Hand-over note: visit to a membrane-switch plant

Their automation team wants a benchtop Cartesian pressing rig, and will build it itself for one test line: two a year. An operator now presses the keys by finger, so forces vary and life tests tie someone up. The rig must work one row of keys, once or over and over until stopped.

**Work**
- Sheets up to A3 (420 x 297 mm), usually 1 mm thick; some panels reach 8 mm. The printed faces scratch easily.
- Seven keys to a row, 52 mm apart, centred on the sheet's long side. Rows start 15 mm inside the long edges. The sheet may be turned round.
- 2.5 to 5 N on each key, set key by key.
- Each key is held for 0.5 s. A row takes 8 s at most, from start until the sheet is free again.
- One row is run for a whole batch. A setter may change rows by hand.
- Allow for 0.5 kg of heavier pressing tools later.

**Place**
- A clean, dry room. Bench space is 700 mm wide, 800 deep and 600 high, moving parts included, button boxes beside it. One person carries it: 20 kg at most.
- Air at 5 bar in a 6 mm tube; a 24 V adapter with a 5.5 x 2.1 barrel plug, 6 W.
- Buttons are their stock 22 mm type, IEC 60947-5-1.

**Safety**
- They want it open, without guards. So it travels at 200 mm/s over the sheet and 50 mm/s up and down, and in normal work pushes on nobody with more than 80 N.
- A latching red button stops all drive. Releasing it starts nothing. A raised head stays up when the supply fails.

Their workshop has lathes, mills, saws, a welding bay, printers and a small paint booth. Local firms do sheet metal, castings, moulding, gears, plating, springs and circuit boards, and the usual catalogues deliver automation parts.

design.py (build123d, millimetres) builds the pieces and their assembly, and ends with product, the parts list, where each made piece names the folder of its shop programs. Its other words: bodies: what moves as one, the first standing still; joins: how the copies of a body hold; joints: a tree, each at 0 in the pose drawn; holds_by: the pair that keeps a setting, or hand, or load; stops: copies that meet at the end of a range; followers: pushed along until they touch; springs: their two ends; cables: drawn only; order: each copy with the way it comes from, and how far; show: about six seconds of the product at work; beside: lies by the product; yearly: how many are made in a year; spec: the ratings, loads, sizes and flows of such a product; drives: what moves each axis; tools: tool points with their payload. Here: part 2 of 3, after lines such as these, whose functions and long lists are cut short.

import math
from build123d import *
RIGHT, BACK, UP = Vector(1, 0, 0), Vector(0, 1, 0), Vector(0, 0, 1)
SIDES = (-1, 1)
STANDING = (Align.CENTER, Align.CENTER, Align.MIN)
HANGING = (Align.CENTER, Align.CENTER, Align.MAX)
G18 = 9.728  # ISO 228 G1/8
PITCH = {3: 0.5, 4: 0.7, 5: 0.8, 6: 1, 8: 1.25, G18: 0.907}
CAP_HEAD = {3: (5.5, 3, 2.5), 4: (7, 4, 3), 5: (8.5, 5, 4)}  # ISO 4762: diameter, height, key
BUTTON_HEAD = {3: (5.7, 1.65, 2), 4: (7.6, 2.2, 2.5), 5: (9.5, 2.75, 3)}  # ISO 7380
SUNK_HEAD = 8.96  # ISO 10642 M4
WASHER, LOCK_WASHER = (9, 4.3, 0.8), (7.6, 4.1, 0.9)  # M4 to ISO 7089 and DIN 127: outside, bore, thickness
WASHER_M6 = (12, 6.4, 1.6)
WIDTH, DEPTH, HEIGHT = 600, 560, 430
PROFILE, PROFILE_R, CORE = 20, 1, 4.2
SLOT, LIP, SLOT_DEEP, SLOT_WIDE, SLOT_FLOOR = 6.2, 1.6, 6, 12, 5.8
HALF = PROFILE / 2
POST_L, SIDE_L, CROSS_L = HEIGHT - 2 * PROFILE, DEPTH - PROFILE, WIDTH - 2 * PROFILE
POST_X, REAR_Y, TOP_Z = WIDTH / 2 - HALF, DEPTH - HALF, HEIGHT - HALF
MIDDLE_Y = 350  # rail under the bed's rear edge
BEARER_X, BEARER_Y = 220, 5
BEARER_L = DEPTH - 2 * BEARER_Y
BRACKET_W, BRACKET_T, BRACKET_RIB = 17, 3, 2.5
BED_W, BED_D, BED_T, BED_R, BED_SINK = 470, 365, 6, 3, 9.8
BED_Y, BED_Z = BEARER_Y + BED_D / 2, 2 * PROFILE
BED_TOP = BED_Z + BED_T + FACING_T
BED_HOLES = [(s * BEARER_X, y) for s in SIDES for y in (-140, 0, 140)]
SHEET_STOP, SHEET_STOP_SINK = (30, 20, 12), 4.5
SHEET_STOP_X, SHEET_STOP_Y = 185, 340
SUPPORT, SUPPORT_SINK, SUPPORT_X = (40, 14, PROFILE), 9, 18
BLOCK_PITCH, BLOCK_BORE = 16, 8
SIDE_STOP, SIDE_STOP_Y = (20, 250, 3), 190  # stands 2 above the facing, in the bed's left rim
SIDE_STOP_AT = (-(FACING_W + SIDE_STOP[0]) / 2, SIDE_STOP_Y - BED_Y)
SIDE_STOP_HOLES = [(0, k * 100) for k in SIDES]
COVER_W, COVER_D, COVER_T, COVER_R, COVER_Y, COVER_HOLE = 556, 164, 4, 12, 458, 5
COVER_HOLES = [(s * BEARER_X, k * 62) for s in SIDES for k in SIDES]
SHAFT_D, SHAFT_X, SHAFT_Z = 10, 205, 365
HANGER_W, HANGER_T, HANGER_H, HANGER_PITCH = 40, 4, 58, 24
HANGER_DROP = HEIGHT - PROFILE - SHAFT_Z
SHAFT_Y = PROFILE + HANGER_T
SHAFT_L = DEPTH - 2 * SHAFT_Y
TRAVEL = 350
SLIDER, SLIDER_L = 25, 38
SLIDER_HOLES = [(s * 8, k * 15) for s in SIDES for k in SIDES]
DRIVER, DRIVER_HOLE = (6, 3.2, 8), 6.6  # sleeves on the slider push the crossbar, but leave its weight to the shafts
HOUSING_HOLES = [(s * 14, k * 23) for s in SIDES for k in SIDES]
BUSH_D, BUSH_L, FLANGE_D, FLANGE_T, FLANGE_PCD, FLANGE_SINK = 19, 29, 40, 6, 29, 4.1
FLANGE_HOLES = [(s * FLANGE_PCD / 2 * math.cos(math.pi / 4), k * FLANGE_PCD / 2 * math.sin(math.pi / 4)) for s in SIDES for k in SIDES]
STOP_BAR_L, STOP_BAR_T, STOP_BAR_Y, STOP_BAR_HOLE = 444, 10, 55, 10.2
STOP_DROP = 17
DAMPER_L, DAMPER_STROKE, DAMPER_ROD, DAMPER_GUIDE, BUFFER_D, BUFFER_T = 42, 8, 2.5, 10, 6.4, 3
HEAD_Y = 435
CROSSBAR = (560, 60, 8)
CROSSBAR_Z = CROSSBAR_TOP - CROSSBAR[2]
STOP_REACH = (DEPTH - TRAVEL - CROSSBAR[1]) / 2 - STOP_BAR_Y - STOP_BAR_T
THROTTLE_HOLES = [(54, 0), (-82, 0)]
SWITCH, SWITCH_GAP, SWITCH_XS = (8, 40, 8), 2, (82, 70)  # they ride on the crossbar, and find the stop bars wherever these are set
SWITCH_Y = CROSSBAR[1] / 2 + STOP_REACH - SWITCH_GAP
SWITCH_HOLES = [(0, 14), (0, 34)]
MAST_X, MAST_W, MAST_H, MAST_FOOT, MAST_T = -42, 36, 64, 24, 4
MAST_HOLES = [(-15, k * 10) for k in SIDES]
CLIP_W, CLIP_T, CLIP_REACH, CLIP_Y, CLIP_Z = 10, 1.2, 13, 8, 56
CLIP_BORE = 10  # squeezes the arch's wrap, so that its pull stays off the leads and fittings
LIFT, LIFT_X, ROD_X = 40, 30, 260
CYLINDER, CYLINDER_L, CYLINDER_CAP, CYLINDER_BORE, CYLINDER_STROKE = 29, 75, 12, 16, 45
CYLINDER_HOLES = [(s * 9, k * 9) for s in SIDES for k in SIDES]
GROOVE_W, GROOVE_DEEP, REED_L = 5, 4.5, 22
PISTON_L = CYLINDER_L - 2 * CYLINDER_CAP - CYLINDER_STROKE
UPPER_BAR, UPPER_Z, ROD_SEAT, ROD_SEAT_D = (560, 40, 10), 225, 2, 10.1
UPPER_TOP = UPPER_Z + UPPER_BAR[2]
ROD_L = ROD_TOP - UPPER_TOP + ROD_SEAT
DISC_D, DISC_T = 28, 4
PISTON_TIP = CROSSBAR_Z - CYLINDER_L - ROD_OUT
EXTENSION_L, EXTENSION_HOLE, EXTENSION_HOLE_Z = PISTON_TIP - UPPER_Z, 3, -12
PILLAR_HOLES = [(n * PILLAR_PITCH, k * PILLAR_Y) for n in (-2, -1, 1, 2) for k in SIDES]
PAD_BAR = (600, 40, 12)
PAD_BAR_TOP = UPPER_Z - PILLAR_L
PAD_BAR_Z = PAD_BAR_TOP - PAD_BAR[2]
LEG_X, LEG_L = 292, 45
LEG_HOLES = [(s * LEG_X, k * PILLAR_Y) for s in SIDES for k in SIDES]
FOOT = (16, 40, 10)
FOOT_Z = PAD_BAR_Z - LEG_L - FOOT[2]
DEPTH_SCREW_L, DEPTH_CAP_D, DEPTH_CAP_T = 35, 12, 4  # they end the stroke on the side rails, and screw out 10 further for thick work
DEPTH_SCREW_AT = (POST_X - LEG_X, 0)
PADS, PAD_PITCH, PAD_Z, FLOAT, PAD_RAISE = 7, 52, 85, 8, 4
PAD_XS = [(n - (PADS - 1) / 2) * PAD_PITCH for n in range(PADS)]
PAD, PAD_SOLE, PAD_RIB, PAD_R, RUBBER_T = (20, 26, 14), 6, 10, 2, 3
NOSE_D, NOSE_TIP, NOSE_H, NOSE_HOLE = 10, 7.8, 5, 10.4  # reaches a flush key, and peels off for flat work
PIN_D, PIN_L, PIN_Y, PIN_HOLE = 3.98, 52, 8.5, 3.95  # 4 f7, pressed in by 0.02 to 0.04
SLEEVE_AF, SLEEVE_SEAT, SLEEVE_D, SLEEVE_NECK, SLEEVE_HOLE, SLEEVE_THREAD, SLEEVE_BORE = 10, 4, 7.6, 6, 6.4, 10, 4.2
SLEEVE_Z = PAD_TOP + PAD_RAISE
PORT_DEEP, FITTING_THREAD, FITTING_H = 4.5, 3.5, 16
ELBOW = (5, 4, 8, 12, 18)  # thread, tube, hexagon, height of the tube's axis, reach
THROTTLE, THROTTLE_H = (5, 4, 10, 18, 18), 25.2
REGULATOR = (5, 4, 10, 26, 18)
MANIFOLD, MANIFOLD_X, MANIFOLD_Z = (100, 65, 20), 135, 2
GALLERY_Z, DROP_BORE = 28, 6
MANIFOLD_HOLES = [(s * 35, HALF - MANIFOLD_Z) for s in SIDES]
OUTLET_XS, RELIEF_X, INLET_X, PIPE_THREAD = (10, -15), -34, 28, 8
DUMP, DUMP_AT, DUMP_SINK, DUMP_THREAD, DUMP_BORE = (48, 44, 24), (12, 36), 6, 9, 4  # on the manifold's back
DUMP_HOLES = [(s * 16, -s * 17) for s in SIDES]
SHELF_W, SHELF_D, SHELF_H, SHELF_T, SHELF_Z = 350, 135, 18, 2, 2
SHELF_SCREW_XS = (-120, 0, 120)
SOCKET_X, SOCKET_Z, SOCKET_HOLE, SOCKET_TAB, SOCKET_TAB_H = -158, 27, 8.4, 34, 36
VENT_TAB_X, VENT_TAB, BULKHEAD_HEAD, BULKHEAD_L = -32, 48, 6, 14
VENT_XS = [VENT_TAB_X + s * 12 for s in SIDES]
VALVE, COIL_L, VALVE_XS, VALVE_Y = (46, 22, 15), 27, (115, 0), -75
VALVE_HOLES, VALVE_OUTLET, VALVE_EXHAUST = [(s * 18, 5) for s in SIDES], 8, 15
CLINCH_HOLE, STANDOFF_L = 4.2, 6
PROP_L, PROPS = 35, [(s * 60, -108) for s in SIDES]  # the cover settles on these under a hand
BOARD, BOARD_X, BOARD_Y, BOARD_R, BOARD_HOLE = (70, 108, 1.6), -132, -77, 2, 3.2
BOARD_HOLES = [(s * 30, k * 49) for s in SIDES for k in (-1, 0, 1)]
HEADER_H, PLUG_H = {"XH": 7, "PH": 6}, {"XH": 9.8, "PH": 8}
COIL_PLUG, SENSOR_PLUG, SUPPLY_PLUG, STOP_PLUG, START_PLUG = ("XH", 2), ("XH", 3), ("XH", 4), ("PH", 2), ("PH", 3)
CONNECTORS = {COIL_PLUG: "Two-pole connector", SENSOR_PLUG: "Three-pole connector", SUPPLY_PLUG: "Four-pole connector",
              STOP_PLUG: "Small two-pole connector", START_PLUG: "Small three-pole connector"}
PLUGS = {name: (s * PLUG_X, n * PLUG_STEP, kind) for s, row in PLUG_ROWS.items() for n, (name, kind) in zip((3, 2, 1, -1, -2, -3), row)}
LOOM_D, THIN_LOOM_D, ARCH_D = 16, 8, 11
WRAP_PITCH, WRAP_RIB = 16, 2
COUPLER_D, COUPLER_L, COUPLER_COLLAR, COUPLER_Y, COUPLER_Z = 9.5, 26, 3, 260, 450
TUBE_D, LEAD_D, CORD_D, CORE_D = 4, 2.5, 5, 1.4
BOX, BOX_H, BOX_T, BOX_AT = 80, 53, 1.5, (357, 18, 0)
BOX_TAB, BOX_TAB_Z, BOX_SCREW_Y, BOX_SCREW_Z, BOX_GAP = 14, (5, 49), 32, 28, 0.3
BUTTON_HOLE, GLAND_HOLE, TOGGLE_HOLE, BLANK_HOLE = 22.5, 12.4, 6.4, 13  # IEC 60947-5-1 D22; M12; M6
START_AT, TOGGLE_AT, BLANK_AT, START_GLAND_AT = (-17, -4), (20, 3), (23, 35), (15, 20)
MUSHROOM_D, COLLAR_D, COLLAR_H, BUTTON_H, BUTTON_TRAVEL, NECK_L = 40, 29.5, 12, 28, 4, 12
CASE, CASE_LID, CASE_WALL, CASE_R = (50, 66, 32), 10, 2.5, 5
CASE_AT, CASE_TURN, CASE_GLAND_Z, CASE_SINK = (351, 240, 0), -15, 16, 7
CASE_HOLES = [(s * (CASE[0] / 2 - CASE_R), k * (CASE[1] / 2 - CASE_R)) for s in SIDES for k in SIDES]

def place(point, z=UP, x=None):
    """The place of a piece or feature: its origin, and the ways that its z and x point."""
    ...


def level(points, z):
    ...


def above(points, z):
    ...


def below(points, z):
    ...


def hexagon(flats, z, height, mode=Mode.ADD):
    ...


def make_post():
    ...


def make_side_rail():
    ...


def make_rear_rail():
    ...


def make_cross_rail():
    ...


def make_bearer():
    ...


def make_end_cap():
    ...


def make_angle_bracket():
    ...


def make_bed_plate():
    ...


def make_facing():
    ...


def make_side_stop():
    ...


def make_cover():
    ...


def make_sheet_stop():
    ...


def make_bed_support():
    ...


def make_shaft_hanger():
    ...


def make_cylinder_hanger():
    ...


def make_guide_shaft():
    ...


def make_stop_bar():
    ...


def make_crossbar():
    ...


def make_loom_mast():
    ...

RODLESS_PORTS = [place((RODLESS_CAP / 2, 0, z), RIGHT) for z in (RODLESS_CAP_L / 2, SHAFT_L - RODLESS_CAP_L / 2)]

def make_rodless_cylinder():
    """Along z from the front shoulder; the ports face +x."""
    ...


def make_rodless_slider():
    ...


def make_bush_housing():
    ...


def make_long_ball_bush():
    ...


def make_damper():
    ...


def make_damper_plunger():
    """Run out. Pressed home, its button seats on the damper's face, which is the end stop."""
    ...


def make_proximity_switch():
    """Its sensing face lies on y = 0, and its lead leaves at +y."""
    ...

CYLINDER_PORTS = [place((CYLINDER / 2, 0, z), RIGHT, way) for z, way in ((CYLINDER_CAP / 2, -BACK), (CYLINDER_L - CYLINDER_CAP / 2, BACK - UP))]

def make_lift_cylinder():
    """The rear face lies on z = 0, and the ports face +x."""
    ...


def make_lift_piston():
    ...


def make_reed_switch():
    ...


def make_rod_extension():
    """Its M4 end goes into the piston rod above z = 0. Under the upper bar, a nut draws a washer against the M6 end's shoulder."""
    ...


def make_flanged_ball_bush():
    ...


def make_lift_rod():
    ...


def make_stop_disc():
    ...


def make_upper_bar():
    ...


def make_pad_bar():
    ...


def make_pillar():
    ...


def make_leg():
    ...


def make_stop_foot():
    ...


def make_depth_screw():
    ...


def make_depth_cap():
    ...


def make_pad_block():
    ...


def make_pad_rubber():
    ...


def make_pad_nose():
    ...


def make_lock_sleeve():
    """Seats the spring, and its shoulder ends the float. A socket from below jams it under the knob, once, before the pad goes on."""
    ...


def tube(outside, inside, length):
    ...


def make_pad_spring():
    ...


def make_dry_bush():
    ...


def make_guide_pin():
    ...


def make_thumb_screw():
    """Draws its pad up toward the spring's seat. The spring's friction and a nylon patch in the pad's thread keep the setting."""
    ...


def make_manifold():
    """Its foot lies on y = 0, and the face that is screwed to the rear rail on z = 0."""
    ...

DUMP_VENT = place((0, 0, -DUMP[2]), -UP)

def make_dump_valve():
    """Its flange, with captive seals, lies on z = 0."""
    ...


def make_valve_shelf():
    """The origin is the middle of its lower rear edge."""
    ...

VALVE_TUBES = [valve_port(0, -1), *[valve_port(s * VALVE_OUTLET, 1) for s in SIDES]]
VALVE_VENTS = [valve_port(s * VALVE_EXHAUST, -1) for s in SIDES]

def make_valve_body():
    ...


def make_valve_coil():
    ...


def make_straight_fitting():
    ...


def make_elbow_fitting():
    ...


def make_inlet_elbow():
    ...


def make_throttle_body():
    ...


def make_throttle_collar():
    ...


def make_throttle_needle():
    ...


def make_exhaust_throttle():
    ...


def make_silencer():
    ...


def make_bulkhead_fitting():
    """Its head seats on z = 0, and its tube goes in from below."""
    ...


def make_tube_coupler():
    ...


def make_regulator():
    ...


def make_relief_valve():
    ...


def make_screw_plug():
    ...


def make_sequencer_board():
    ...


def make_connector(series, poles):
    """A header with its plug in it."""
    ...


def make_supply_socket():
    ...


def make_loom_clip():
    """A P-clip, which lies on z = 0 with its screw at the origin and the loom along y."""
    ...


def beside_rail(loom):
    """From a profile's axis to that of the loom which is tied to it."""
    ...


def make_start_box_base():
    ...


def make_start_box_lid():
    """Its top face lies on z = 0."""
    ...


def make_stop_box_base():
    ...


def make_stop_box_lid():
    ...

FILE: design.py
def make_blanking_plug():
    with BuildPart() as plug:
        with BuildSketch(Plane.XZ):
            neck = BLANK_HOLE / 2 - 0.05
            Polygon((0, 0), (neck - 1, 0), (neck - 1, -7), (neck - 0.3, -7), (neck + 0.4, -BOX_T - 0.5), (neck, -BOX_T), (neck, 0), (9, 0), (9, 0.8), (6, 1.8), (0, 2), align=None)
        revolve(axis=Axis.Z)
        with Locations((0, 0, -0.5)), PolarLocations(neck, 4):
            Box(4, 1.5, 7, align=HANGING, mode=Mode.SUBTRACT)
    return plug.part


def make_cable_gland():
    with BuildPart() as gland:
        Cylinder(14 / 2, 20, align=STANDING)
        fillet(gland.edges().group_by(Axis.Z)[-1], 3)
        Cylinder(12 / 2, 8, align=HANGING)
        hexagon(15, 0, 4)
        hexagon(15, 7, 8)
        Hole(5.4 / 2)
    return gland.part


# ---------------------------------------------------------------- fasteners


def make_cap_screw(size, length):
    diameter, height, key = CAP_HEAD[size]
    with BuildPart() as screw:
        Cylinder(diameter / 2, height, align=STANDING)
        Cylinder(size / 2, length, align=HANGING)
        chamfer(screw.edges().group_by(Axis.Z)[0] + screw.edges().group_by(Axis.Z)[-1], size / 10)
        hexagon(key, height, -0.55 * height, Mode.SUBTRACT)
    return screw.part


def make_button_screw(size, length):
    diameter, height, key = BUTTON_HEAD[size]
    with BuildPart() as screw:
        with BuildSketch(Plane.XZ):
            with BuildLine():
                rim, crown = (diameter / 2, 0.15 * height), (0.62 * key, height)
                Polyline(crown, (0, height), (0, -length), (size / 2, -length), (size / 2, 0), (diameter / 2, 0), rim)
                RadiusArc(crown, rim, 0.6 * diameter)
            make_face()
        revolve(axis=Axis.Z)
        chamfer(screw.edges().group_by(Axis.Z)[0], size / 10)
        hexagon(key, height, -0.6 * height, Mode.SUBTRACT)
    return screw.part


def make_sunk_screw(length):
    with BuildPart() as screw:
        Cone(4 / 2, SUNK_HEAD / 2, (SUNK_HEAD - 4) / 2, align=HANGING)
        Cylinder(4 / 2, length, align=HANGING)
        chamfer(screw.edges().group_by(Axis.Z)[0], 0.4)
        hexagon(2.5, 0, -1.8, Mode.SUBTRACT)
    return screw.part


def make_tapping_screw(length):
    with BuildPart() as screw:
        Cylinder(5.6 / 2, 2.2, align=STANDING)
        fillet(screw.edges().group_by(Axis.Z)[-1], 1)
        Cylinder(2.9 / 2, length, align=HANGING)
        chamfer(screw.edges().group_by(Axis.Z)[0], 0.8)
        with Locations((0, 0, 2.2)), PolarLocations(0, 2, 0, 180):
            Box(3, 0.7, 2.6, mode=Mode.SUBTRACT)
    return screw.part


def make_nut(size, flats, height):
    with BuildPart() as nut:
        Cylinder(0.58 * flats, height, align=STANDING)
        chamfer(nut.edges().filter_by(GeomType.CIRCLE), 0.07 * flats)
        hexagon(flats, 0, height, Mode.INTERSECT)
        Hole(size / 2)
    return nut.part


def make_hammer_nut():
    """Turned and tight: its shoulders bear under the lips on z = 0, and the slot runs along x."""
    with BuildPart() as nut:
        for length, height in ((10, -3.1), (5.8, 1.3)):
            with BuildSketch() as plan:
                Rectangle(5.8, length)
                fillet([v for v in plan.vertices() if v.X * v.Y > 0], 2.6)
            extrude(amount=height)
        with BuildSketch(Plane.YZ):
            Polygon((-4, -3.1), (4, -3.1), (9, 1.9), (-9, 1.9), align=None)
        extrude(amount=3, both=True, mode=Mode.INTERSECT)
        Hole(4 / 2)
    return nut.part


def make_clinch_nut():
    with BuildPart() as nut:
        Cylinder(6.3 / 2, 1.5, align=STANDING)
        Cylinder(CLINCH_HOLE / 2, 0.9, align=HANGING)
        Hole(3 / 2)
    return nut.part


def make_clinch_stud(length):
    with BuildPart() as part:
        Cylinder(3 / 2, length, align=STANDING)
        chamfer(part.edges().group_by(Axis.Z)[-1], 0.35)
    return part.part


def make_lock_nut():
    with BuildPart() as nut:
        add(make_nut(3, 5.5, 2.4))
        Cylinder(5.2 / 2, 4, align=STANDING)
        chamfer(nut.edges().group_by(Axis.Z)[-1], 0.4)
        Hole(3 / 2)
    return nut.part


PROP_ENDS = [place((0, 0, 0), -UP), place((0, 0, PROP_L))]


def make_cover_standoff():
    with BuildPart() as part:
        hexagon(5.5, 0, PROP_L)
        with Locations(*PROP_ENDS):
            Hole(3 / 2, 8)
    return part.part


def make_standoff():
    return tube(CLINCH_HOLE, 3, STANDOFF_L)


# ---------------------------------------------------------------- where the pieces stand


def on(parents, *spots):
    """The same spots on each of several placed pieces."""
    return [parent * spot for parent in parents for spot in spots]


def over(washers, size):
    return on(washers, place((0, 0, size[2])))


def slot_nuts(screws, grip, slot):
    """The hammer nuts of screws that clamp a piece so thick onto a slot which runs that way."""
    return [place(screw.position - screw.z_axis.direction * (grip + LIP), screw.z_axis.direction, slot) for screw in screws]


def bracket_set(corners):
    """Brackets, screws and nuts. A corner is its point, the ways of the two legs, and the way of the slot under the second."""
    brackets, screws, nuts = [], [], []
    for point, first, second, slot in corners:
        brackets.append(place(point, first.cross(second), first))
        for leg, way, run in ((first, second, first), (second, first, slot)):
            screws.append(place(Vector(point) + leg * HALF + way * BRACKET_T, way))
            nuts += slot_nuts(screws[-1:], BRACKET_T, run)
    return brackets, screws, nuts


def rail_corners(z, faces):
    return [((s * CROSS_L / 2, y, z), RIGHT * -s, way, way) for s in SIDES for y, way in faces]


def bearer_corners(feet):
    return [((s * (BEARER_X + k * HALF), y, PROFILE), RIGHT * (s * k), UP, BACK) for s in SIDES for y, k in feet]


ORIGIN = [(0, 0)]
STOREYS = ((HALF, -UP), (TOP_Z, UP))
INNER_FACES = [(PROFILE, BACK), (SIDE_L, -BACK)]

posts = [place((s * POST_X, y, PROFILE)) for s in SIDES for y in (HALF, REAR_Y)]
side_rails = [place((s * POST_X, 0, z), BACK, out) for z, out in STOREYS for s in SIDES]
rear_rails = [place((-WIDTH / 2, REAR_Y, z), RIGHT, out) for z, out in STOREYS]
cross_rails = [place((-CROSS_L / 2, y, z), RIGHT) for y, z in ((HALF, HALF), (MIDDLE_Y, HALF), (HALF, TOP_Z))]
bearers = [place((s * BEARER_X, BEARER_Y, PROFILE + HALF), BACK) for s in SIDES]
end_caps = on(side_rails + rear_rails + bearers, *below(ORIGIN, 0)) + on(rear_rails, *above(ORIGIN, WIDTH)) + on(bearers, *above(ORIGIN, BEARER_L))
foot_bolts = on(posts, *below(ORIGIN, SLOT_DEEP - PROFILE))
top_bolts = on(posts, *above(ORIGIN, POST_L + PROFILE - SLOT_DEEP))
base_joints = bracket_set(rail_corners(HALF, INNER_FACES + [(MIDDLE_Y + HALF, BACK)]))
top_joints = bracket_set(rail_corners(TOP_Z, INNER_FACES))
bearer_joints = bracket_set(bearer_corners([(HALF, 1), (HALF, -1), (MIDDLE_Y, 1), (REAR_Y, -1)]))
brackets, bracket_screws, bracket_nuts = (a + b + c for a, b, c in zip(base_joints, top_joints, bearer_joints))

bed = [place((0, BED_Y, BED_Z))]
facing = on(bed, *above(ORIGIN, BED_T))
BED_GRIP = BED_T - (BED_SINK - SUNK_HEAD) / 2
bed_screws = on(bed, *above(BED_HOLES, BED_GRIP))
sheet_stops = [place((s * SHEET_STOP_X, SHEET_STOP_Y, BED_TOP)) for s in SIDES]
BLOCK_HOLES = [(s * BLOCK_PITCH / 2, 0) for s in SIDES]
sheet_stop_screws = on(sheet_stops, *above(BLOCK_HOLES, SHEET_STOP[2] - SHEET_STOP_SINK))
side_stop = on(bed, *above([SIDE_STOP_AT], BED_T))
side_stop_screws = on(side_stop, *above(SIDE_STOP_HOLES, SIDE_STOP[2]))
supports = [place((SUPPORT_X, y, PROFILE)) for y in (HALF, MIDDLE_Y)]
support_screws = on(supports, *above(BLOCK_HOLES, SUPPORT[2] - SUPPORT_SINK))
cover = [place((0, COVER_Y, BED_Z))]
cover_washers = on(cover, *above(COVER_HOLES, COVER_T))
cover_screws = over(cover_washers, WASHER)
bed_nuts = slot_nuts(bed_screws, BED_GRIP, BACK) + slot_nuts(cover_washers, COVER_T, BACK) + slot_nuts(support_screws, SUPPORT[2] - SUPPORT_SINK, RIGHT)

ENDS = ((HALF, RIGHT), (REAR_Y, -RIGHT))
shaft_hangers = [place((s * SHAFT_X, y, HEIGHT - PROFILE), UP, way) for y, way in ENDS for s in SIDES]
cylinder_hangers = [place((0, y, HEIGHT - PROFILE), UP, way) for y, way in ENDS]
hanger_washers = on(shaft_hangers + cylinder_hangers, *below([(s * HANGER_PITCH / 2, 0) for s in SIDES], -HANGER_T))
hanger_screws, hanger_nuts = over(hanger_washers, LOCK_WASHER), slot_nuts(hanger_washers, HANGER_T, RIGHT)
hanger_eye = place((0, HALF, -HANGER_DROP), -BACK)
shaft_screws, nose_nuts = on(shaft_hangers, hanger_eye), on(cylinder_hangers, hanger_eye)
shafts = [place((s * SHAFT_X, SHAFT_Y, SHAFT_Z), BACK) for s in SIDES]
rodless = [place((0, SHAFT_Y, SHAFT_Z), BACK, UP)]
rodless_fittings = on(rodless, *RODLESS_PORTS)
stop_bars = [place((0, DEPTH / 2 + s * (DEPTH / 2 - STOP_BAR_Y - STOP_BAR_T), SHAFT_Z), BACK * s, RIGHT * -s) for s in SIDES]
clamp_screws = on(stop_bars, *[place((s * SHAFT_X, -SHAFT_D / 2 - 10, STOP_BAR_T / 2), -BACK) for s in SIDES])
dampers = on(stop_bars, place((0, -STOP_DROP, BUFFER_T - STOP_REACH)))
damper_nuts = on(stop_bars, place((0, -STOP_DROP, STOP_BAR_T)))

crossbar = [place((0, HEAD_Y, CROSSBAR_Z))]
slider = [place((0, HEAD_Y, SHAFT_Z - SLIDER / 2))]
drivers = on(slider, *below(SLIDER_HOLES, 0))
slider_screws = over(drivers, DRIVER)
housings = on(crossbar, *above([(s * SHAFT_X, 0) for s in SIDES], CROSSBAR[2]))
housing_screws = on(housings, *below(HOUSING_HOLES, -CROSSBAR[2]))
flanged_bushes = on(crossbar, *above([(s * ROD_X, 0) for s in SIDES], CROSSBAR[2]))
flange_screws = on(flanged_bushes, *above(FLANGE_HOLES, FLANGE_T - FLANGE_SINK))
cylinder = on(crossbar, place((LIFT_X, 0, 0), -UP, BACK))
cylinder_screws = on(cylinder, *below(CYLINDER_HOLES, -CROSSBAR[2]))
cylinder_elbows = on(cylinder, *CYLINDER_PORTS)
GROOVE_FLOOR, MAGNET_Z = CYLINDER / 2 - GROOVE_DEEP, CYLINDER_CAP + PISTON_L / 2
# Each switch is centred on the piston's magnet at its end of the lift; the lower one follows the depth screws over their whole range
reeds = on(cylinder, *[place((-GROOVE_FLOOR, 0, MAGNET_Z + stroke), -RIGHT, UP) for stroke in (0, LIFT)])
throttles = on(crossbar, *[place(point, UP, -BACK) for point in level(THROTTLE_HOLES, CROSSBAR[2])])
throttle_collars = on(throttles, place((THROTTLE[4], 0, THROTTLE[3]), RIGHT))
throttle_needles = on(throttles, place((0, 0, THROTTLE_H)))
passage_fittings = on(crossbar, *below(THROTTLE_HOLES, 0))
switches = on(crossbar, *[place((x, k * SWITCH_Y, CROSSBAR[2]), UP, RIGHT * -k) for x, k in zip(SWITCH_XS, SIDES)])
switch_screws = on(switches, *above(SWITCH_HOLES, SWITCH[2]))
mast = on(crossbar, place((MAST_X, 0, CROSSBAR[2])))
mast_screws = on(mast, *above(MAST_HOLES, MAST_T))
clip = on(mast, place((0, CLIP_Y, CLIP_Z), RIGHT))
clip_washer = on(clip, *above(ORIGIN, 2 * CLIP_T))
clip_screw = over(clip_washer, WASHER)
DROP_X, DROP_Y = MAST_X + CLIP_BORE / 2 + CLIP_T, HEAD_Y + CLIP_Y - CLIP_REACH
coupler = [place((DROP_X, COUPLER_Y, COUPLER_Z), BACK)]

extension = [place((LIFT_X, HEAD_Y, PISTON_TIP))]
upper_bar = [place((0, HEAD_Y, UPPER_Z))]
extension_washer = on(extension, *below(ORIGIN, -EXTENSION_L))
extension_nut = over(extension_washer, WASHER_M6)
lift_rods = [place((s * ROD_X, HEAD_Y, UPPER_TOP - ROD_SEAT)) for s in SIDES]
rod_screws = on(lift_rods, *below(ORIGIN, ROD_SEAT - UPPER_BAR[2]))
discs = on(lift_rods, *above(ORIGIN, ROD_L))
disc_screws = on(discs, *above(ORIGIN, DISC_T))
pad_bar = [place((0, HEAD_Y, PAD_BAR_Z))]
pillars = on(pad_bar, *above(PILLAR_HOLES, PAD_BAR[2]))
pillar_screws = on(pad_bar, *below(PILLAR_HOLES, 0))
upper_screws = on(upper_bar, *above(PILLAR_HOLES, UPPER_BAR[2]))
legs = on(pad_bar, *below(LEG_HOLES, 0))
leg_screws = on(pad_bar, *above(LEG_HOLES, PAD_BAR[2]))
feet = [place((s * LEG_X, HEAD_Y, FOOT_Z), UP, RIGHT * s) for s in SIDES]
feet_screws = on(legs, *above(ORIGIN, LEG_L + FOOT[2]))
depth_screws = [place((s * POST_X, HEAD_Y, PROFILE + LIFT + DEPTH_CAP_T)) for s in SIDES]
depth_nuts = on(feet, *below([DEPTH_SCREW_AT], 0))
pad_blocks = [place((x, HEAD_Y, PAD_Z + NOSE_H)) for x in PAD_XS]
rubbers = on(pad_blocks, *above(ORIGIN, -RUBBER_T))
pins = on(pad_blocks, *above([(0, k * PIN_Y) for k in SIDES], 0))
sleeves = [place((x, HEAD_Y, SLEEVE_Z)) for x in PAD_XS]
pad_springs = on(sleeves, *above(ORIGIN, SLEEVE_SEAT))
dry_bushes = on(pad_bar, *above([(x, -PIN_Y) for x in PAD_XS], 0))
thumb_screws = [place((x, HEAD_Y, PAD_BAR_TOP)) for x in PAD_XS]

manifold = [place((MANIFOLD_X, DEPTH, MANIFOLD_Z), -BACK)]
manifold_screws = on(manifold, *below(MANIFOLD_HOLES, -MANIFOLD[2]))
outlet_fittings = on(manifold, *above([(x, GALLERY_Z) for x in OUTLET_XS], 0))
gallery_plugs = on(manifold, *[place((s * MANIFOLD[0] / 2, GALLERY_Z, -MANIFOLD[2] / 2), RIGHT * s) for s in SIDES])
relief, inlet = (on(manifold, place((x, MANIFOLD[1], -MANIFOLD[2] / 2), BACK)) for x in (RELIEF_X, INLET_X))
dump_valve = on(manifold, place((*DUMP_AT, -MANIFOLD[2])))
dump_coil = on(dump_valve, place((-(DUMP[0] + COIL_L) / 2, 0, -DUMP[2] / 2), UP, -RIGHT))
dump_screws, dump_silencer = on(dump_valve, *below(DUMP_HOLES, DUMP_SINK - DUMP[2])), on(dump_valve, DUMP_VENT)
shelf = [place((0, SIDE_L, SHELF_Z))]
shelf_washers = [place((x, SIDE_L - SHELF_T, HALF), -BACK) for x in SHELF_SCREW_XS]
shelf_screws = over(shelf_washers, LOCK_WASHER)
rear_nuts = slot_nuts(shelf_washers, SHELF_T, RIGHT) + slot_nuts(manifold_screws, MANIFOLD[2], RIGHT)
socket = on(shelf, place((SOCKET_X, 0, SOCKET_Z), BACK))
bulkheads = on(shelf, *[place((x, 0, SOCKET_Z), BACK) for x in VENT_XS])
tab_nuts = on(socket + bulkheads, *below(ORIGIN, -SHELF_T))
exhaust_throttles = on(bulkheads, *above(ORIGIN, BULKHEAD_HEAD))
valves = on(shelf, *above([(x, VALVE_Y) for x in VALVE_XS], SHELF_T))
COIL_AT = above([(s * (VALVE[0] + COIL_L) / 2, 0) for s in SIDES], VALVE[2] / 2)
lift_coil, traverse_coils = on(valves[:1], COIL_AT[0]), on(valves[1:], *COIL_AT)
regulator = on(valves[:1], VALVE_TUBES[1] * Rot(Z=180))
lift_fittings, lift_silencers = on(valves[:1], VALVE_TUBES[0], VALVE_TUBES[2]), on(valves[:1], *VALVE_VENTS)
traverse_fittings, vent_fittings = on(valves[1:], *VALVE_TUBES), on(valves[1:], *VALVE_VENTS)
valve_studs, valve_nuts = on(valves, *above(VALVE_HOLES, -SHELF_T)), on(valves, *above(VALVE_HOLES, VALVE[2]))
prop_studs, cover_props = on(shelf, *above(PROPS, 0)), on(shelf, *above(PROPS, SHELF_T))
board = on(shelf, place((BOARD_X, BOARD_Y, STANDOFF_L)))
standoffs = on(board, *above(BOARD_HOLES, -STANDOFF_L))
board_screws = on(board, *above(BOARD_HOLES, BOARD[2]))
connectors = {piece: on(board, *above([(x, y) for x, y, plug in PLUGS.values() if plug == kind], BOARD[2])) for kind, piece in CONNECTORS.items()}
thick_ties = [place((POST_X, HALF, z)) for z in (130, 392)] + [place((POST_X, y, TOP_Z), BACK) for y in (325, 505)] + [place((x, REAR_Y, TOP_Z), RIGHT) for x in (70, 245)]
thin_ties = [place((-POST_X, HALF, z), UP, -RIGHT) for z in (112, 398)] + [place((x, HALF, TOP_Z), RIGHT, UP) for x in (-238, -67)]

start_base = [place(BOX_AT)]
start_lid = on(start_base, *above(ORIGIN, BOX_H))
box_screws = on(start_base, *[place((s * BOX / 2, k * BOX_SCREW_Y, BOX_SCREW_Z), RIGHT * s) for s in SIDES for k in SIDES])
clinch_nuts = on(box_screws, *below(ORIGIN, -2 * BOX_T))
blank = on(start_base, place((BLANK_AT[0], -BOX / 2, BLANK_AT[1]), -BACK))
start_button = on(start_lid, *above([START_AT], 0))
toggle, toggle_nut = on(start_lid, *above([TOGGLE_AT], -BOX_T)), on(start_lid, *above([TOGGLE_AT], 0))
stop_base = [Location(CASE_AT, (0, 0, CASE_TURN))]
stop_lid = on(stop_base, *above(ORIGIN, CASE[2]))
case_screws = on(stop_lid, *above(CASE_HOLES, CASE_LID - CASE_SINK))
stop_button = on(stop_lid, *above(ORIGIN, CASE_LID))
glands = on(start_base, place((START_GLAND_AT[0], BOX / 2, START_GLAND_AT[1]), BACK)) + on(stop_base, place((0, CASE[1] / 2, CASE_GLAND_Z), BACK))
gland_nuts = [gland * place((0, 0, -wall), -UP) for gland, wall in zip(glands, (BOX_T, CASE_WALL))]

PLACES = {
    "Post": posts,
    "Side rail": side_rails,
    "Rear rail": rear_rails,
    "Cross rail": cross_rails,
    "Bearer": bearers,
    "Bed plate": bed,
    "Facing": facing,
    "Cover": cover,
    "Sheet stop": sheet_stops,
    "Side stop": side_stop,
    "Bed support": supports,
    "Shaft hanger": shaft_hangers,
    "Cylinder hanger": cylinder_hangers,
    "Guide shaft": shafts,
    "Stop bar": stop_bars,
    "Crossbar": crossbar,
    "Loom mast": mast,
    "Rod extension": extension,
    "Lift rod": lift_rods,
    "Stop disc": discs,
    "Upper bar": upper_bar,
    "Pad bar": pad_bar,
    "Pillar": pillars,
    "Leg": legs,
    "Stop foot": feet,
    "Pad block": pad_blocks,
    "Pad rubber": rubbers,
    "Lock sleeve": sleeves,
    "Pad spring": pad_springs,
    "Manifold": manifold,
    "Valve shelf": shelf,
    "Sequencer board": board,
    "Start box base": start_base,
    "Start box lid": start_lid,
    "Stop box base": stop_base,
    "Stop box lid": stop_lid,
    "End cap": end_caps,
    "Angle bracket": brackets,
    "Rodless cylinder": rodless,
    "Rodless slider": slider,
    "Driver sleeve": drivers,
    "Bush housing": housings,
    "Long ball bush": housings,
    "Damper": dampers,
    "Damper plunger": dampers,
    "Proximity switch": switches,
    "Lift cylinder": cylinder,
    "Lift piston": cylinder,
    "Reed switch": reeds,
    "Flanged ball bush": flanged_bushes,
    "Depth screw": depth_screws,
    "Depth cap": depth_screws,
    "Dry bush": dry_bushes,
    "Guide pin": pins,
    "Pad nose": pad_blocks,
    "Thumb screw": thumb_screws,
    "Dump valve": dump_valve,
    "Dump coil": dump_coil,
    "Lift valve": valves[:1],
    "Lift coil": lift_coil,
    "Traverse valve": valves[1:],
    "Traverse coil": traverse_coils,
    "Straight fitting": rodless_fittings + passage_fittings + outlet_fittings + lift_fittings + traverse_fittings + vent_fittings,
    "Elbow fitting": cylinder_elbows,
    "Inlet elbow": inlet,
    "Throttle body": throttles,
    "Throttle collar": throttle_collars,
    "Throttle needle": throttle_needles,
    "Exhaust throttle": exhaust_throttles,
    "Silencer": lift_silencers + dump_silencer,
    "Bulkhead fitting": bulkheads,
    "Regulator": regulator,
    "Tube coupler": coupler,
    "Relief valve": relief,
    "Screw plug": gallery_plugs,
    **connectors,
    "Supply socket": socket,
    "Loom clip": clip,
    "Long cable tie": thick_ties,
    "Short cable tie": thin_ties,
    "Toggle switch": toggle,
    "Blanking plug": blank,
    "Cable gland": glands,
    "Gland nut": gland_nuts,
    "Hammer nut": bracket_nuts + bed_nuts + hanger_nuts + rear_nuts,
    "Cap screw M3x12": slider_screws,
    "Cap screw M3x16": switch_screws,
    "Cap screw M4x8": flange_screws,
    "Cap screw M4x10": hanger_screws,
    "Cap screw M4x16": sheet_stop_screws + support_screws + cylinder_screws,
    "Cap screw M4x25": manifold_screws + dump_screws,
    "Cap screw M5x10": clamp_screws,
    "Cap screw M5x16": rod_screws + disc_screws,
    "Cap screw M5x25": foot_bolts + top_bolts,
    "Button screw M3x6": board_screws + box_screws,
    "Button screw M4x8": bracket_screws + shelf_screws + clip_screw + side_stop_screws,
    "Button screw M4x10": cover_screws + mast_screws,
    "Button screw M4x20": pillar_screws + upper_screws + leg_screws + feet_screws,
    "Button screw M5x16": shaft_screws + housing_screws,
    "Sunk screw M4x10": bed_screws,
    "Tapping screw": case_screws,
    "Washer M4": cover_washers + clip_washer,
    "Washer M6": extension_washer,
    "Lock washer M4": hanger_washers + shelf_washers,
    "Nut M6": extension_nut,
    "Thin nut M5": depth_nuts,
    "Toggle nut": toggle_nut,
    "Thin nut M8x1": damper_nuts + tab_nuts,
    "Thin nut M10": nose_nuts,
    "Clinch nut": clinch_nuts,
    "Standoff": standoffs,
    "Stud M3x22": valve_studs,
    "Stud M3x8": prop_studs,
    "Lock nut M3": valve_nuts,
    "Cover standoff": cover_props,
    "Start button": start_button,
    "Green mushroom": start_button,
    "Start ring": on(start_button, *below(ORIGIN, -BOX_T)),
    "Start contacts": on(start_button, *above(ORIGIN, -NECK_L)),
    "Stop button": stop_button,
    "Red mushroom": stop_button,
    "Stop ring": on(stop_button, *below(ORIGIN, -CASE_WALL)),
    "Stop contacts": on(stop_button, *above(ORIGIN, -NECK_L)),
}


def copies(piece, places=None):
    """The names of a piece's copies: all, or those at the places given."""
    return [f"{piece}-{n}" for n, at in enumerate(PLACES[piece], 1) if places is None or any(at is p for p in places)]


def every(*pieces):
    return [name for piece in pieces for name in copies(piece)]


# ---------------------------------------------------------------- tubes and cables


def via(body, *points, bend=0):
    """Corners of a cable's way on one body, or hanging free on None, with their radius if it is more than the least."""
    return [(body, Vector(point), bend) for point in points]


def mouth(body, fitting, start, straight, way=UP):
    """The straight with which a tube or lead leaves a placed fitting."""
    return via(body, *[(fitting * Location(Vector(start) + way * run)).position for run in (0, straight)])


def shifted(way, shift):
    return [(body, point + Vector(shift), bend) for body, point, bend in way]


def cable(diameter, way, finish="black rubber"):
    """Straights and arcs along a way."""
    points = [point for _, point, _ in way]
    runs = [(b - a).normalized() for a, b in zip(points, points[1:])]
    backs = [0, *(max(bend, 3.25 * diameter) * math.tan(math.radians(a.get_angle(b)) / 2) for (_, _, bend), a, b in zip(way[1:], runs, runs[1:])), 0]
    shares = [min(1, (b - a).length / max(p + q, 1)) for a, b, p, q in zip(points, points[1:], backs, backs[1:])]
    stations = [(way[0][0], points[0], runs[0])]
    for n in range(1, len(way) - 1):
        body, before, after, back = way[n][0], runs[n - 1], runs[n], backs[n] * min(shares[n - 1], shares[n])
        stations.append((body, points[n] - before * back, before))
        if (angle := math.radians(before.get_angle(after))) > 1:
            stations.append((body, points[n] + (after - before).normalized() * back * math.tan(angle / 4), (before + after).normalized()))
        stations.append((body, points[n] + after * back, after))
    stations.append((way[-1][0], points[-1], runs[-1]))
    stations = [station for station in stations if station[0]]
    kept = [a for a, b in zip(stations, stations[1:]) if a is stations[0] or (b[1] - a[1]).length > 0.5] + stations[-1:]
    return {"d": diameter, "finish": finish, "through": [[body, list(point), list(run)] for body, point, run in kept]}

def ribs(wrap):
    """The raised edge of a spiral wrap's band, in quarter turns round its loom."""
    radius, out, through = (wrap["d"] - WRAP_RIB / 2) / 2, RIGHT, []
    for (body, start, leaving), (_, end, arriving) in zip(wrap["through"], wrap["through"][1:]):
        stretch = Edge.make_spline([Vector(start), Vector(end)], [Vector(leaving), Vector(arriving)])
        quarters = round(4 * stretch.length / WRAP_PITCH)
        for n in range(quarters):
            run = stretch % (n / quarters)
            out = run.cross(out).normalized()
            slant = run * WRAP_PITCH + run.cross(out) * 2 * math.pi * radius
            through.append([body, list(stretch @ (n / quarters) + out * radius), list(slant.normalized())])
    return {"d": WRAP_RIB, "finish": wrap["finish"], "through": through}


def from_plug(name, height=32):
    x, y, (series, _) = PLUGS[name]
    top = board[0].position + Vector(x, y, BOARD[2] + PLUG_H[series])
    return via("frame", top, (top.X, top.Y, height))


def from_fitting(fitting, body="frame", straight=16):
    return mouth(body, fitting, (0, 0, FITTING_H - 4), straight + 4)


def from_elbow(fitting, straight):
    return mouth("carriage", fitting, (ELBOW[4] - 4, 0, ELBOW[3]), straight + 4, RIGHT)


def inside(box, *points):
    return via("frame", *[(box[0] * Location(point)).position for point in points])


LOOM_X, LOOM_Y, RISER_X = POST_X + beside_rail(LOOM_D), REAR_Y + beside_rail(LOOM_D), -70
THIN_X, THIN_Z = -POST_X - beside_rail(THIN_LOOM_D), TOP_Z + beside_rail(THIN_LOOM_D)

# The looms' middle lines: up from the shelf, along the top rails, down the front post, over to the carriage, and up the left post
OUTFALL = via("frame", (RISER_X, 522, 30), (RISER_X, 558, 30))
RISER = via("frame", (RISER_X, 558, 55), (RISER_X, 558, 80), (-14, 560, 245), bend=120)
REAR_RUN = via("frame", (-10, LOOM_Y, 335), (-10, LOOM_Y, TOP_Z), (POST_X, LOOM_Y, TOP_Z), bend=55)
CORNER = via("frame", (LOOM_X + 3, LOOM_Y, TOP_Z))
SIDE_RUN = via("frame", (LOOM_X + 3, 548, TOP_Z), (LOOM_X, 520, TOP_Z), (LOOM_X, 300, TOP_Z), (LOOM_X, 155, 405), bend=100)
POST_RUN = via("frame", (LOOM_X, HALF, 484), (LOOM_X, HALF, 95), (311, 45, 70), bend=51)
SPAN = via("frame", (LOOM_X + 3, 74, 449), bend=38) + via("frame", (228, 115, 491), (135, 149, 511), (55, 180, 507), bend=200) + via(None, (-18, 207, 477))
ARCH = SPAN + via("carriage", (DROP_X, 246, 436), bend=45) + via("carriage", (DROP_X, DROP_Y, 449), bend=36)
DROP = via("carriage", (DROP_X, DROP_Y, 401))
LEFT_FEED = via("frame", (-240, 398, 11), (-265, 398, 26))
LEFT_RUN = via("frame", (-265, 375, 26), (-265, 75, 26), (THIN_X, 42, 52), (THIN_X, HALF, 80), (THIN_X, HALF, 470), (-248, HALF, THIN_Z), (-35, HALF, THIN_Z), bend=25)
TRUNK = OUTFALL + RISER + REAR_RUN + CORNER + SIDE_RUN


def to_carriage(shift):
    return shifted(TRUNK + ARCH + DROP, shift)


def to_boxes(shift):
    return shifted(TRUNK + POST_RUN, shift)


def to_coil(coil):
    return mouth("frame", coil, (0, VALVE[1] / 2 + 6, 0), 12, BACK)[::-1]


def to_switch(switch):
    return mouth("carriage", switch, (0, SWITCH[1], SWITCH[2] / 2), 15, BACK)[::-1]


def to_bulkhead(fitting, straight):
    return mouth("frame", fitting, (0, 0, 4 - BULKHEAD_L), straight, -UP)[::-1]


WRAPS = [
    cable(LOOM_D, RISER + REAR_RUN, "black plastic"),
    cable(LOOM_D, SIDE_RUN + POST_RUN, "black plastic"),
    cable(ARCH_D, via("frame", (LOOM_X + 1, 120, 424)) + ARCH + DROP, "black plastic"),
    cable(THIN_LOOM_D, LEFT_RUN, "black plastic"),
]
WRAP_RIBS = [ribs(wrap) for wrap in WRAPS if wrap["d"] == LOOM_D]
AIR_TUBES = [cable(TUBE_D, way, "black plastic") for way in (
    from_fitting(outlet_fittings[0]) + via("frame", (145, 422, 30)) + from_fitting(lift_fittings[0])[::-1],
    from_fitting(outlet_fittings[1]) + via("frame", (30, 528, 30), (30, 422, 30)) + from_fitting(traverse_fittings[0])[::-1],
    from_fitting(traverse_fittings[1]) + via("frame", (RISER_X, 508, 11), (RISER_X, 396, 11)) + LEFT_FEED + LEFT_RUN
    + via("frame", (-22, 11, THIN_Z), (0, 30, 437)) + from_fitting(rodless_fittings[0])[::-1],
    from_fitting(traverse_fittings[2], straight=21) + via("frame", (-40, 513, 12)) + shifted(OUTFALL + RISER + REAR_RUN[:1], (5, 0, 0))
    + via("frame", (-5, LOOM_Y, 440), (0, 530, 440)) + from_fitting(rodless_fittings[1])[::-1],
    from_fitting(vent_fittings[0]) + to_bulkhead(bulkheads[0], 108),
    from_fitting(vent_fittings[1], straight=25) + to_bulkhead(bulkheads[1], 117),
    from_fitting(lift_fittings[1], straight=31) + via("frame", (-40, 523, 12)) + shifted(TRUNK + SPAN, (2, 0, 2))
    + via("carriage", (DROP_X, COUPLER_Y - 22, COUPLER_Z), (DROP_X, COUPLER_Y + COUPLER_L + 14, COUPLER_Z), (DROP_X, 330, 444)) + shifted(ARCH[-1:] + DROP, (2, 0, 2))
    + via("carriage", (-33, DROP_Y, 387), (0, 405, 387), (32, 400, 376)) + mouth("carriage", throttle_collars[0], (0, 0, -1), 18)[::-1],
    mouth("frame", regulator[0], (REGULATOR[4] - 4, 0, REGULATOR[3]), 24, RIGHT) + via("frame", (40, 518, 12), (-38, 518, 12)) + to_carriage((-2, 0, -2))
    + via("carriage", (-37, DROP_Y, 380), (-37, 400, 374)) + mouth("carriage", throttle_collars[1], (0, 0, -1), 18)[::-1],
    from_fitting(passage_fittings[0], "carriage", 14) + from_elbow(cylinder_elbows[1], 10)[::-1],
    from_fitting(passage_fittings[1], "carriage", 14) + via("carriage", (-45, 461.5, 314)) + from_elbow(cylinder_elbows[0], 25)[::-1],
)]
COIL_LEADS = [cable(LEAD_D, way) for way in (
    *[from_plug(name, 35) + via("frame", (coil.position.X, 494, 35)) + to_coil(coil) for name, coil in zip(("lower", "forward", "back"), lift_coil + traverse_coils)],
    from_plug("dump", 35) + via("frame", (10, 512, 35), (20, 570, 30), (70, dump_coil[0].position.Y, 10)) + to_coil(dump_coil[0]),
)]
SENSOR_LEADS = [cable(LEAD_D, way) for way in (
    from_plug("front") + to_carriage((-2, 2, 2)) + via("carriage", (DROP_X - 2, DROP_Y + 2, 384), (0, 452, 384), (SWITCH_XS[0], 452, 380)) + to_switch(switches[0]),
    from_plug("rear") + to_carriage((2, -2, -2)) + via("carriage", (DROP_X + 2, DROP_Y - 2, 382), (18, 418, 382), (36, 418, 356)) + to_switch(switches[1]),
    from_plug("up") + to_carriage((0, 3, 0)) + via("carriage", (DROP_X, 432, 385), (-16, 402, 372), (-10, 402, reeds[0].position.Z)) + mouth("carriage", reeds[0], (0, 0, GROOVE_DEEP), 18)[::-1],
    from_plug("down") + to_carriage((0, -3, 0)) + via("carriage", (DROP_X, DROP_Y - 3, 378), (-20, 402, 368), (-10, 402, 300)) + mouth("carriage", reeds[1], (0, 0, GROOVE_DEEP), 18)[::-1],
)]
CORDS = [cable(CORD_D, way) for way in (
    from_plug("start", 36.5) + to_boxes((-3, 3, 3)) + via("frame", (302, 70, 50), (258, 85, 27), (255, 200, 26), (262, 340, 27), (288, 410, 28), (350, 398, 22), (422, 275, 11), (425, 165, 12), bend=90)
    + mouth("frame", glands[0], (0, 0, -8), 58)[::-1],
    from_plug("stop", 36.5) + to_boxes((3, 3, 2)) + via("frame", (318, 90, 45), (358, 125, 20), (410, 132, 4), (460, 144, 4), (468, 205, 4), (410, 218, 4), (372, 185, 20), (340, 150, 12), (307, 190, 10), bend=60) + via("frame", (322, 326, 16))
    + mouth("frame", glands[1], (0, 0, -8), 52)[::-1],
)]
# Each contact lies between a rear and a front terminal of its block
CORES = [cable(CORE_D, way) for way in (
    inside(start_base, (14, 32, 20), (14, 25, 20), (-12, 19, 27), (-12, 10, 27)),  # ground, to the green button
    inside(start_base, (15, 32, 19), (15, 20, 19), (4, -27, 19), (-11, -27, 27), (-11, -18, 27)),  # start, from its other side
    inside(start_base, (-10, 10, 30), (-10, 18, 30), (19, 16, 30), (19, 3, 30), (19, 3, 41.8)),  # ground, on to the toggle
    inside(start_base, (16, 32, 20), (16, 25, 20), (24, 3, 25), (24, 3, 41.8)),  # repeat
    *[inside(stop_base, (s, 25, CASE_GLAND_Z), (s, 22, CASE_GLAND_Z), (6 * s, 17, CASE_GLAND_Z), (6 * s, 14, CASE_GLAND_Z)) for s in SIDES],
    inside(stop_base, *[(x, y, CASE_GLAND_Z) for x, y in ((-6, -14), (-6, -22), (6, -22), (6, -14))]),
)]


# ---------------------------------------------------------------- order of assembly


def put(names, way=UP, travel=40):
    return [{"put": names, "from": list(way), "travel": travel}]


def fit(piece, places=None, travel=30, sign=1):
    """Steps that bring copies in along their own axes."""
    ways = {}
    for at in places or PLACES[piece]:
        ways.setdefault(tuple(round(sign * v, 4) + 0.0 for v in at.z_axis.direction), []).append(at)
    return [step for way, ats in ways.items() for step in put(copies(piece, ats), way, travel)]


def drop_in(nuts):
    """A hammer nut drops through the slot's opening and turns a quarter."""
    return [{**fit("Hammer nut", [at], 8)[0], "turn": {"at": list(at.position), "axis": list(at.z_axis.direction), "angle": 90}} for at in nuts]


def bolt_up(joints):
    angles, screws, nuts = joints
    return drop_in(nuts) + [step for at in angles for step in put(copies("Angle bracket", [at]), (at.x_axis.direction + at.y_axis.direction).normalized(), 20)] + fit("Button screw M4x8", screws)


def aside(name, steps, way=UP, travel=60):
    return [{"group": name, "steps": steps}] + put(["@" + name], way, travel)


def pad_steps(n):
    """The pad comes last, and is drawn in by turning its knob."""
    return (aside(f"sleeve {n}", put([f"Lock sleeve-{n}"]) + put([f"Pad spring-{n}"]), -UP) + put([f"Thumb screw-{n}"], UP, 55)
            + aside(f"pad {n}", put([f"Pad block-{n}"]) + fit("Guide pin", pins[2 * n - 2:2 * n]) + put([f"Pad rubber-{n}"], -UP) + put([f"Pad nose-{n}"], -UP), -UP))


def stop_bar_steps(n):
    way = stop_bars[n - 1].z_axis.direction
    return aside(f"stop bar {n}", put([f"Stop bar-{n}"]) + put([f"Damper-{n}", f"Damper plunger-{n}"], way) + put([f"Thin nut M8x1-{n}"], way), way)


BASE_STEPS = (
    put(["Rear rail-1"]) + put(["Side rail-1", "Side rail-2"], -BACK) + put(["Cross rail-1", "Cross rail-2"]) + bolt_up(base_joints)
    + put(copies("Bearer")) + bolt_up(bearer_joints) + fit("Post") + fit("Cap screw M5x25", foot_bolts))
CONTROL_STEPS = (
    drop_in(rear_nuts)
    + aside("shelf", put(["Valve shelf-1"]) + fit("Stud M3x22", sign=-1) + fit("Stud M3x8", sign=-1) + fit("Standoff", sign=-1) + fit("Supply socket")
            + fit("Bulkhead fitting") + fit("Thin nut M8x1", tab_nuts) + fit("Exhaust throttle"))
    + fit("Lock washer M4", shelf_washers) + fit("Button screw M4x8", shelf_screws) + fit("Cover standoff")
    + aside("lift valve", put(every("Lift valve", "Lift coil")) + fit("Regulator") + fit("Straight fitting", lift_fittings) + fit("Silencer", lift_silencers))
    + aside("traverse valve", put(every("Traverse valve", "Traverse coil")) + fit("Straight fitting", traverse_fittings + vent_fittings)) + fit("Lock nut M3")
    + aside("board", put(["Sequencer board-1"]) + put(every(*connectors)), UP - BACK) + fit("Button screw M3x6", board_screws)
    + aside("manifold", put(["Manifold-1"]) + fit("Screw plug") + fit("Relief valve") + fit("Inlet elbow") + fit("Straight fitting", outlet_fittings), BACK) + fit("Cap screw M4x25", manifold_screws)
    + aside("dump valve", put(every("Dump valve", "Dump coil")) + fit("Silencer", dump_silencer), BACK) + fit("Cap screw M4x25", dump_screws))
BED_STEPS = (
    drop_in(bed_nuts) + fit("Bed support") + fit("Cap screw M4x16", support_screws) + fit("Bed plate") + fit("Sunk screw M4x10")
    + fit("Side stop") + fit("Button screw M4x8", side_stop_screws) + fit("Facing")
    + fit("Sheet stop") + fit("Cap screw M4x16", sheet_stop_screws) + fit("Cover") + fit("Washer M4", cover_washers) + fit("Button screw M4x10", cover_screws))
# Screws of the head and gantry that have no lock washer or lock nut go in with medium threadlocker
HEAD_STEPS = (
    put(["Pad bar-1"]) + fit("Dry bush") + fit("Pillar") + fit("Button screw M4x20", pillar_screws) + fit("Leg") + fit("Button screw M4x20", leg_screws)
    + fit("Stop foot", sign=-1) + fit("Button screw M4x20", feet_screws)
    + [step for n in (1, 2) for step in aside(f"depth screw {n}", put([f"Depth screw-{n}", f"Depth cap-{n}"]) + put([f"Thin nut M5-{n}"]), -UP)]
    + [step for n in range(1, PADS + 1) for step in pad_steps(n)]
    + aside("yoke", put(["Upper bar-1"]) + fit("Lift rod") + fit("Cap screw M5x16", rod_screws)) + fit("Button screw M4x20", upper_screws))
GANTRY_STEPS = (
    put(["Crossbar-1"]) + fit("Flanged ball bush") + fit("Cap screw M4x8", flange_screws) + fit("Straight fitting", passage_fittings)
    + [step for n in (1, 2) for step in put([f"Bush housing-{n}", f"Long ball bush-{n}"]) + put([f"Throttle {part}-{n}" for part in ("body", "collar", "needle")])]
    + fit("Button screw M5x16", housing_screws) + fit("Proximity switch") + fit("Cap screw M3x16")
    + aside("lift drive", put(["Lift cylinder-1", "Lift piston-1"]) + fit("Elbow fitting") + fit("Reed switch") + put(["Rod extension-1"], -UP), -UP)
    + fit("Cap screw M4x16", cylinder_screws)
    + aside("traverse drive", put(["Rodless cylinder-1", "Rodless slider-1"]) + fit("Driver sleeve") + fit("Cap screw M3x12") + fit("Straight fitting", rodless_fittings))
    + fit("Loom mast") + fit("Button screw M4x10", mast_screws) + fit("Loom clip") + fit("Washer M4", clip_washer) + fit("Button screw M4x8", clip_screw)
    + aside("head", HEAD_STEPS, -UP, 90) + fit("Washer M6", travel=15) + fit("Nut M6", travel=15) + fit("Stop disc") + fit("Cap screw M5x16", disc_screws)
    + put(copies("Guide shaft"), BACK, SHAFT_L) + stop_bar_steps(1) + stop_bar_steps(2) + fit("Cap screw M5x10")
    + put(["Shaft hanger-1", "Shaft hanger-2", "Cylinder hanger-1"], -BACK) + put(["Shaft hanger-3", "Shaft hanger-4", "Cylinder hanger-2"], BACK)
    + fit("Button screw M5x16", shaft_screws) + fit("Thin nut M10"))
TOP_STEPS = (
    put(["Rear rail-2"]) + put(["Side rail-3", "Side rail-4"], -BACK) + put(["Cross rail-3"]) + bolt_up(top_joints) + drop_in(hanger_nuts)
    + aside("gantry", GANTRY_STEPS, -UP) + fit("Lock washer M4", hanger_washers, 15) + fit("Cap screw M4x10", travel=15))
START_STEPS = (
    put(["Start box base-1"]) + fit("Clinch nut", travel=10) + fit("Cable gland", glands[:1]) + fit("Gland nut", gland_nuts[:1], 12) + fit("Blanking plug")
    + aside("start lid", put(["Start box lid-1"]) + fit("Toggle switch", sign=-1) + fit("Toggle nut") + put(["Start button-1", "Green mushroom-1"]) + fit("Start ring") + fit("Start contacts", sign=-1))
    + fit("Button screw M3x6", box_screws))
STOP_STEPS = (
    put(["Stop box base-1"]) + fit("Cable gland", glands[1:]) + fit("Gland nut", gland_nuts[1:], 12)
    + aside("stop lid", put(["Stop box lid-1"]) + put(["Stop button-1", "Red mushroom-1"]) + fit("Stop ring") + fit("Stop contacts", sign=-1)) + fit("Tapping screw"))
ORDER = (
    aside("base", BASE_STEPS) + CONTROL_STEPS + BED_STEPS + aside("top", TOP_STEPS, UP, 360) + fit("Cap screw M5x25", top_bolts) + fit("End cap")
    + put(["Tube coupler-1"])
    + [{"put": every("Long cable tie", "Short cable tie"), "in_place": "tied"}] + aside("start box", START_STEPS, RIGHT) + aside("stop box", STOP_STEPS, RIGHT))


# ---------------------------------------------------------------- list of pieces


def made(name, material, finish):
    return {name: {"folder": name.lower().replace(" ", "_"), "material": material, "finish": finish}}


def unit(name, material, finish, grams, *threads, **words):
    return {"bought": name, "material": material, "finish": finish, "grams": grams, **({"threads": list(threads)} if threads else {}), **words}


def male(size, start, end, pitch=None):
    return {"male": True, "d": size, "pitch": pitch or PITCH[size], "from": [0, 0, start], "to": [0, 0, end]}


def female(size, mouths, depth, pitch=None):
    return [{"male": False, "d": size, "pitch": pitch or PITCH[size], "from": list(at.position), "to": list(at.position - at.z_axis.direction * depth)} for at in mouths]


def mushroom_button(job, colour, name, head, collar):
    return {
        f"{job} button": unit(name, "pa6", collar, 12, male(22, 0, -NECK_L, 1.5)),
        f"{colour} mushroom": unit(name, "pa6", head, 12),
        f"{job} ring": unit(name, "pa6", "grey plastic", 2, *female(22, above(ORIGIN, 5), 5, 1.5)),
        f"{job} contacts": unit(name, "pa6", "grey plastic", 18),
    }


EXTRUDED, ALUMINIUM, ACETAL, SHAFT_STEEL, STAINLESS, TURNED = "aluminium 6063-T6", "aluminium 6061-T6", "acetal (POM)", "hardened shaft steel", "stainless steel 304", "stainless steel 303"
RODLESS_UNIT = "rodless air cylinder 10 x 450, magnetically coupled, 39 N at 5 bar, holds 54 N"  # 1.4 times its thrust against a stop
LIFT_UNIT = "compact air cylinder 16 x 45 with end lock, magnetic piston, inside thread M4, pulls 90 N at 6 bar"
HOUSED_UNIT = "SC10LUU linear ball bearing block, shaft 10, 588 N"
DAMPER_UNIT = "miniature shock absorber M8 x 1, self-compensating, with positive stop, stroke 8, 3.5 J"
DEPTH_UNIT = "stop screw M5 x 35 with acetal cap 12"
THROTTLE_UNIT = "needle valve elbow M5, throttles both ways, push-in 4 mm tube, 10 bar"
DUMP_VALVE = "pneumatic soft-start and dump solenoid valve 3/2, flange-mounted, 24 V DC 1 W, vents at rest"
LIFT_VALVE = "pneumatic solenoid valve 5/2, M5, 24 V DC 1 W, spring return"
TRAVERSE_VALVE = "pneumatic solenoid valve 5/3, M5, 24 V DC 1 W, pressurised middle"
M5_STUD, PIPE_STUD = male(5, 0, -FITTING_THREAD), male(G18, 0, -6)
PAD_NUMBERS = range(1, PADS + 1)
REAR_END = (DEPTH + TRAVEL) / 2 - HEAD_Y
FRONT_END = REAR_END - TRAVEL

if __name__ == "__main__":
    post_part = make_post()
    side_rail_part = make_side_rail()
    rear_rail_part = make_rear_rail()
    cross_rail_part = make_cross_rail()
    bearer_part = make_bearer()
    bed_plate_part = make_bed_plate()
    facing_part = make_facing()
    cover_part = make_cover()
    sheet_stop_part = make_sheet_stop()
    side_stop_part = make_side_stop()
    bed_support_part = make_bed_support()
    shaft_hanger_part = make_shaft_hanger()
    cylinder_hanger_part = make_cylinder_hanger()
    guide_shaft_part = make_guide_shaft()
    stop_bar_part = make_stop_bar()
    crossbar_part = make_crossbar()
    loom_mast_part = make_loom_mast()
    rod_extension_part = make_rod_extension()
    lift_rod_part = make_lift_rod()
    stop_disc_part = make_stop_disc()
    upper_bar_part = make_upper_bar()
    pad_bar_part = make_pad_bar()
    pillar_part = make_pillar()
    leg_part = make_leg()
    stop_foot_part = make_stop_foot()
    pad_block_part = make_pad_block()
    pad_rubber_part = make_pad_rubber()
    lock_sleeve_part = make_lock_sleeve()
    pad_spring_part = make_pad_spring()
    manifold_part = make_manifold()
    valve_shelf_part = make_valve_shelf()
    sequencer_board_part = make_sequencer_board()
    start_box_base_part = make_start_box_base()
    start_box_lid_part = make_start_box_lid()
    stop_box_base_part = make_stop_box_base()
    stop_box_lid_part = make_stop_box_lid()
    end_cap_part = make_end_cap()
    angle_bracket_part = make_angle_bracket()
    rodless_cylinder_part = make_rodless_cylinder()
    rodless_slider_part = make_rodless_slider()
    driver_sleeve_part = tube(*DRIVER)
    bush_housing_part = make_bush_housing()
    long_ball_bush_part = make_long_ball_bush()
    damper_part = make_damper()
    damper_plunger_part = make_damper_plunger()
    proximity_switch_part = make_proximity_switch()
    lift_cylinder_part = make_lift_cylinder()
    lift_piston_part = make_lift_piston()
    reed_switch_part = make_reed_switch()
    flanged_ball_bush_part = make_flanged_ball_bush()
    depth_screw_part = make_depth_screw()
    depth_cap_part = make_depth_cap()
    dry_bush_part = make_dry_bush()
    guide_pin_part = make_guide_pin()
    pad_nose_part = make_pad_nose()
    thumb_screw_part = make_thumb_screw()
    dump_valve_part = make_dump_valve()
    dump_coil_part = make_valve_coil()
    lift_valve_part = make_valve_body()
    lift_coil_part = make_valve_coil()
    traverse_valve_part = make_valve_body()
    traverse_coil_part = make_valve_coil()
    straight_fitting_part = make_straight_fitting()
    elbow_fitting_part = make_elbow_fitting()
    inlet_elbow_part = make_inlet_elbow()
    throttle_body_part = make_throttle_body()
    throttle_collar_part = make_throttle_collar()
    throttle_needle_part = make_throttle_needle()
    exhaust_throttle_part = make_exhaust_throttle()
    silencer_part = make_silencer()
    bulkhead_fitting_part = make_bulkhead_fitting()
    regulator_part = make_regulator()
    tube_coupler_part = make_tube_coupler()
    relief_valve_part = make_relief_valve()
    screw_plug_part = make_screw_plug()
    two_pole_connector_part = make_connector(*COIL_PLUG)
    three_pole_connector_part = make_connector(*SENSOR_PLUG)
    four_pole_connector_part = make_connector(*SUPPLY_PLUG)
    small_two_pole_connector_part = make_connector(*STOP_PLUG)
    small_three_pole_connector_part = make_connector(*START_PLUG)
    supply_socket_part = make_supply_socket()
    loom_clip_part = make_loom_clip()
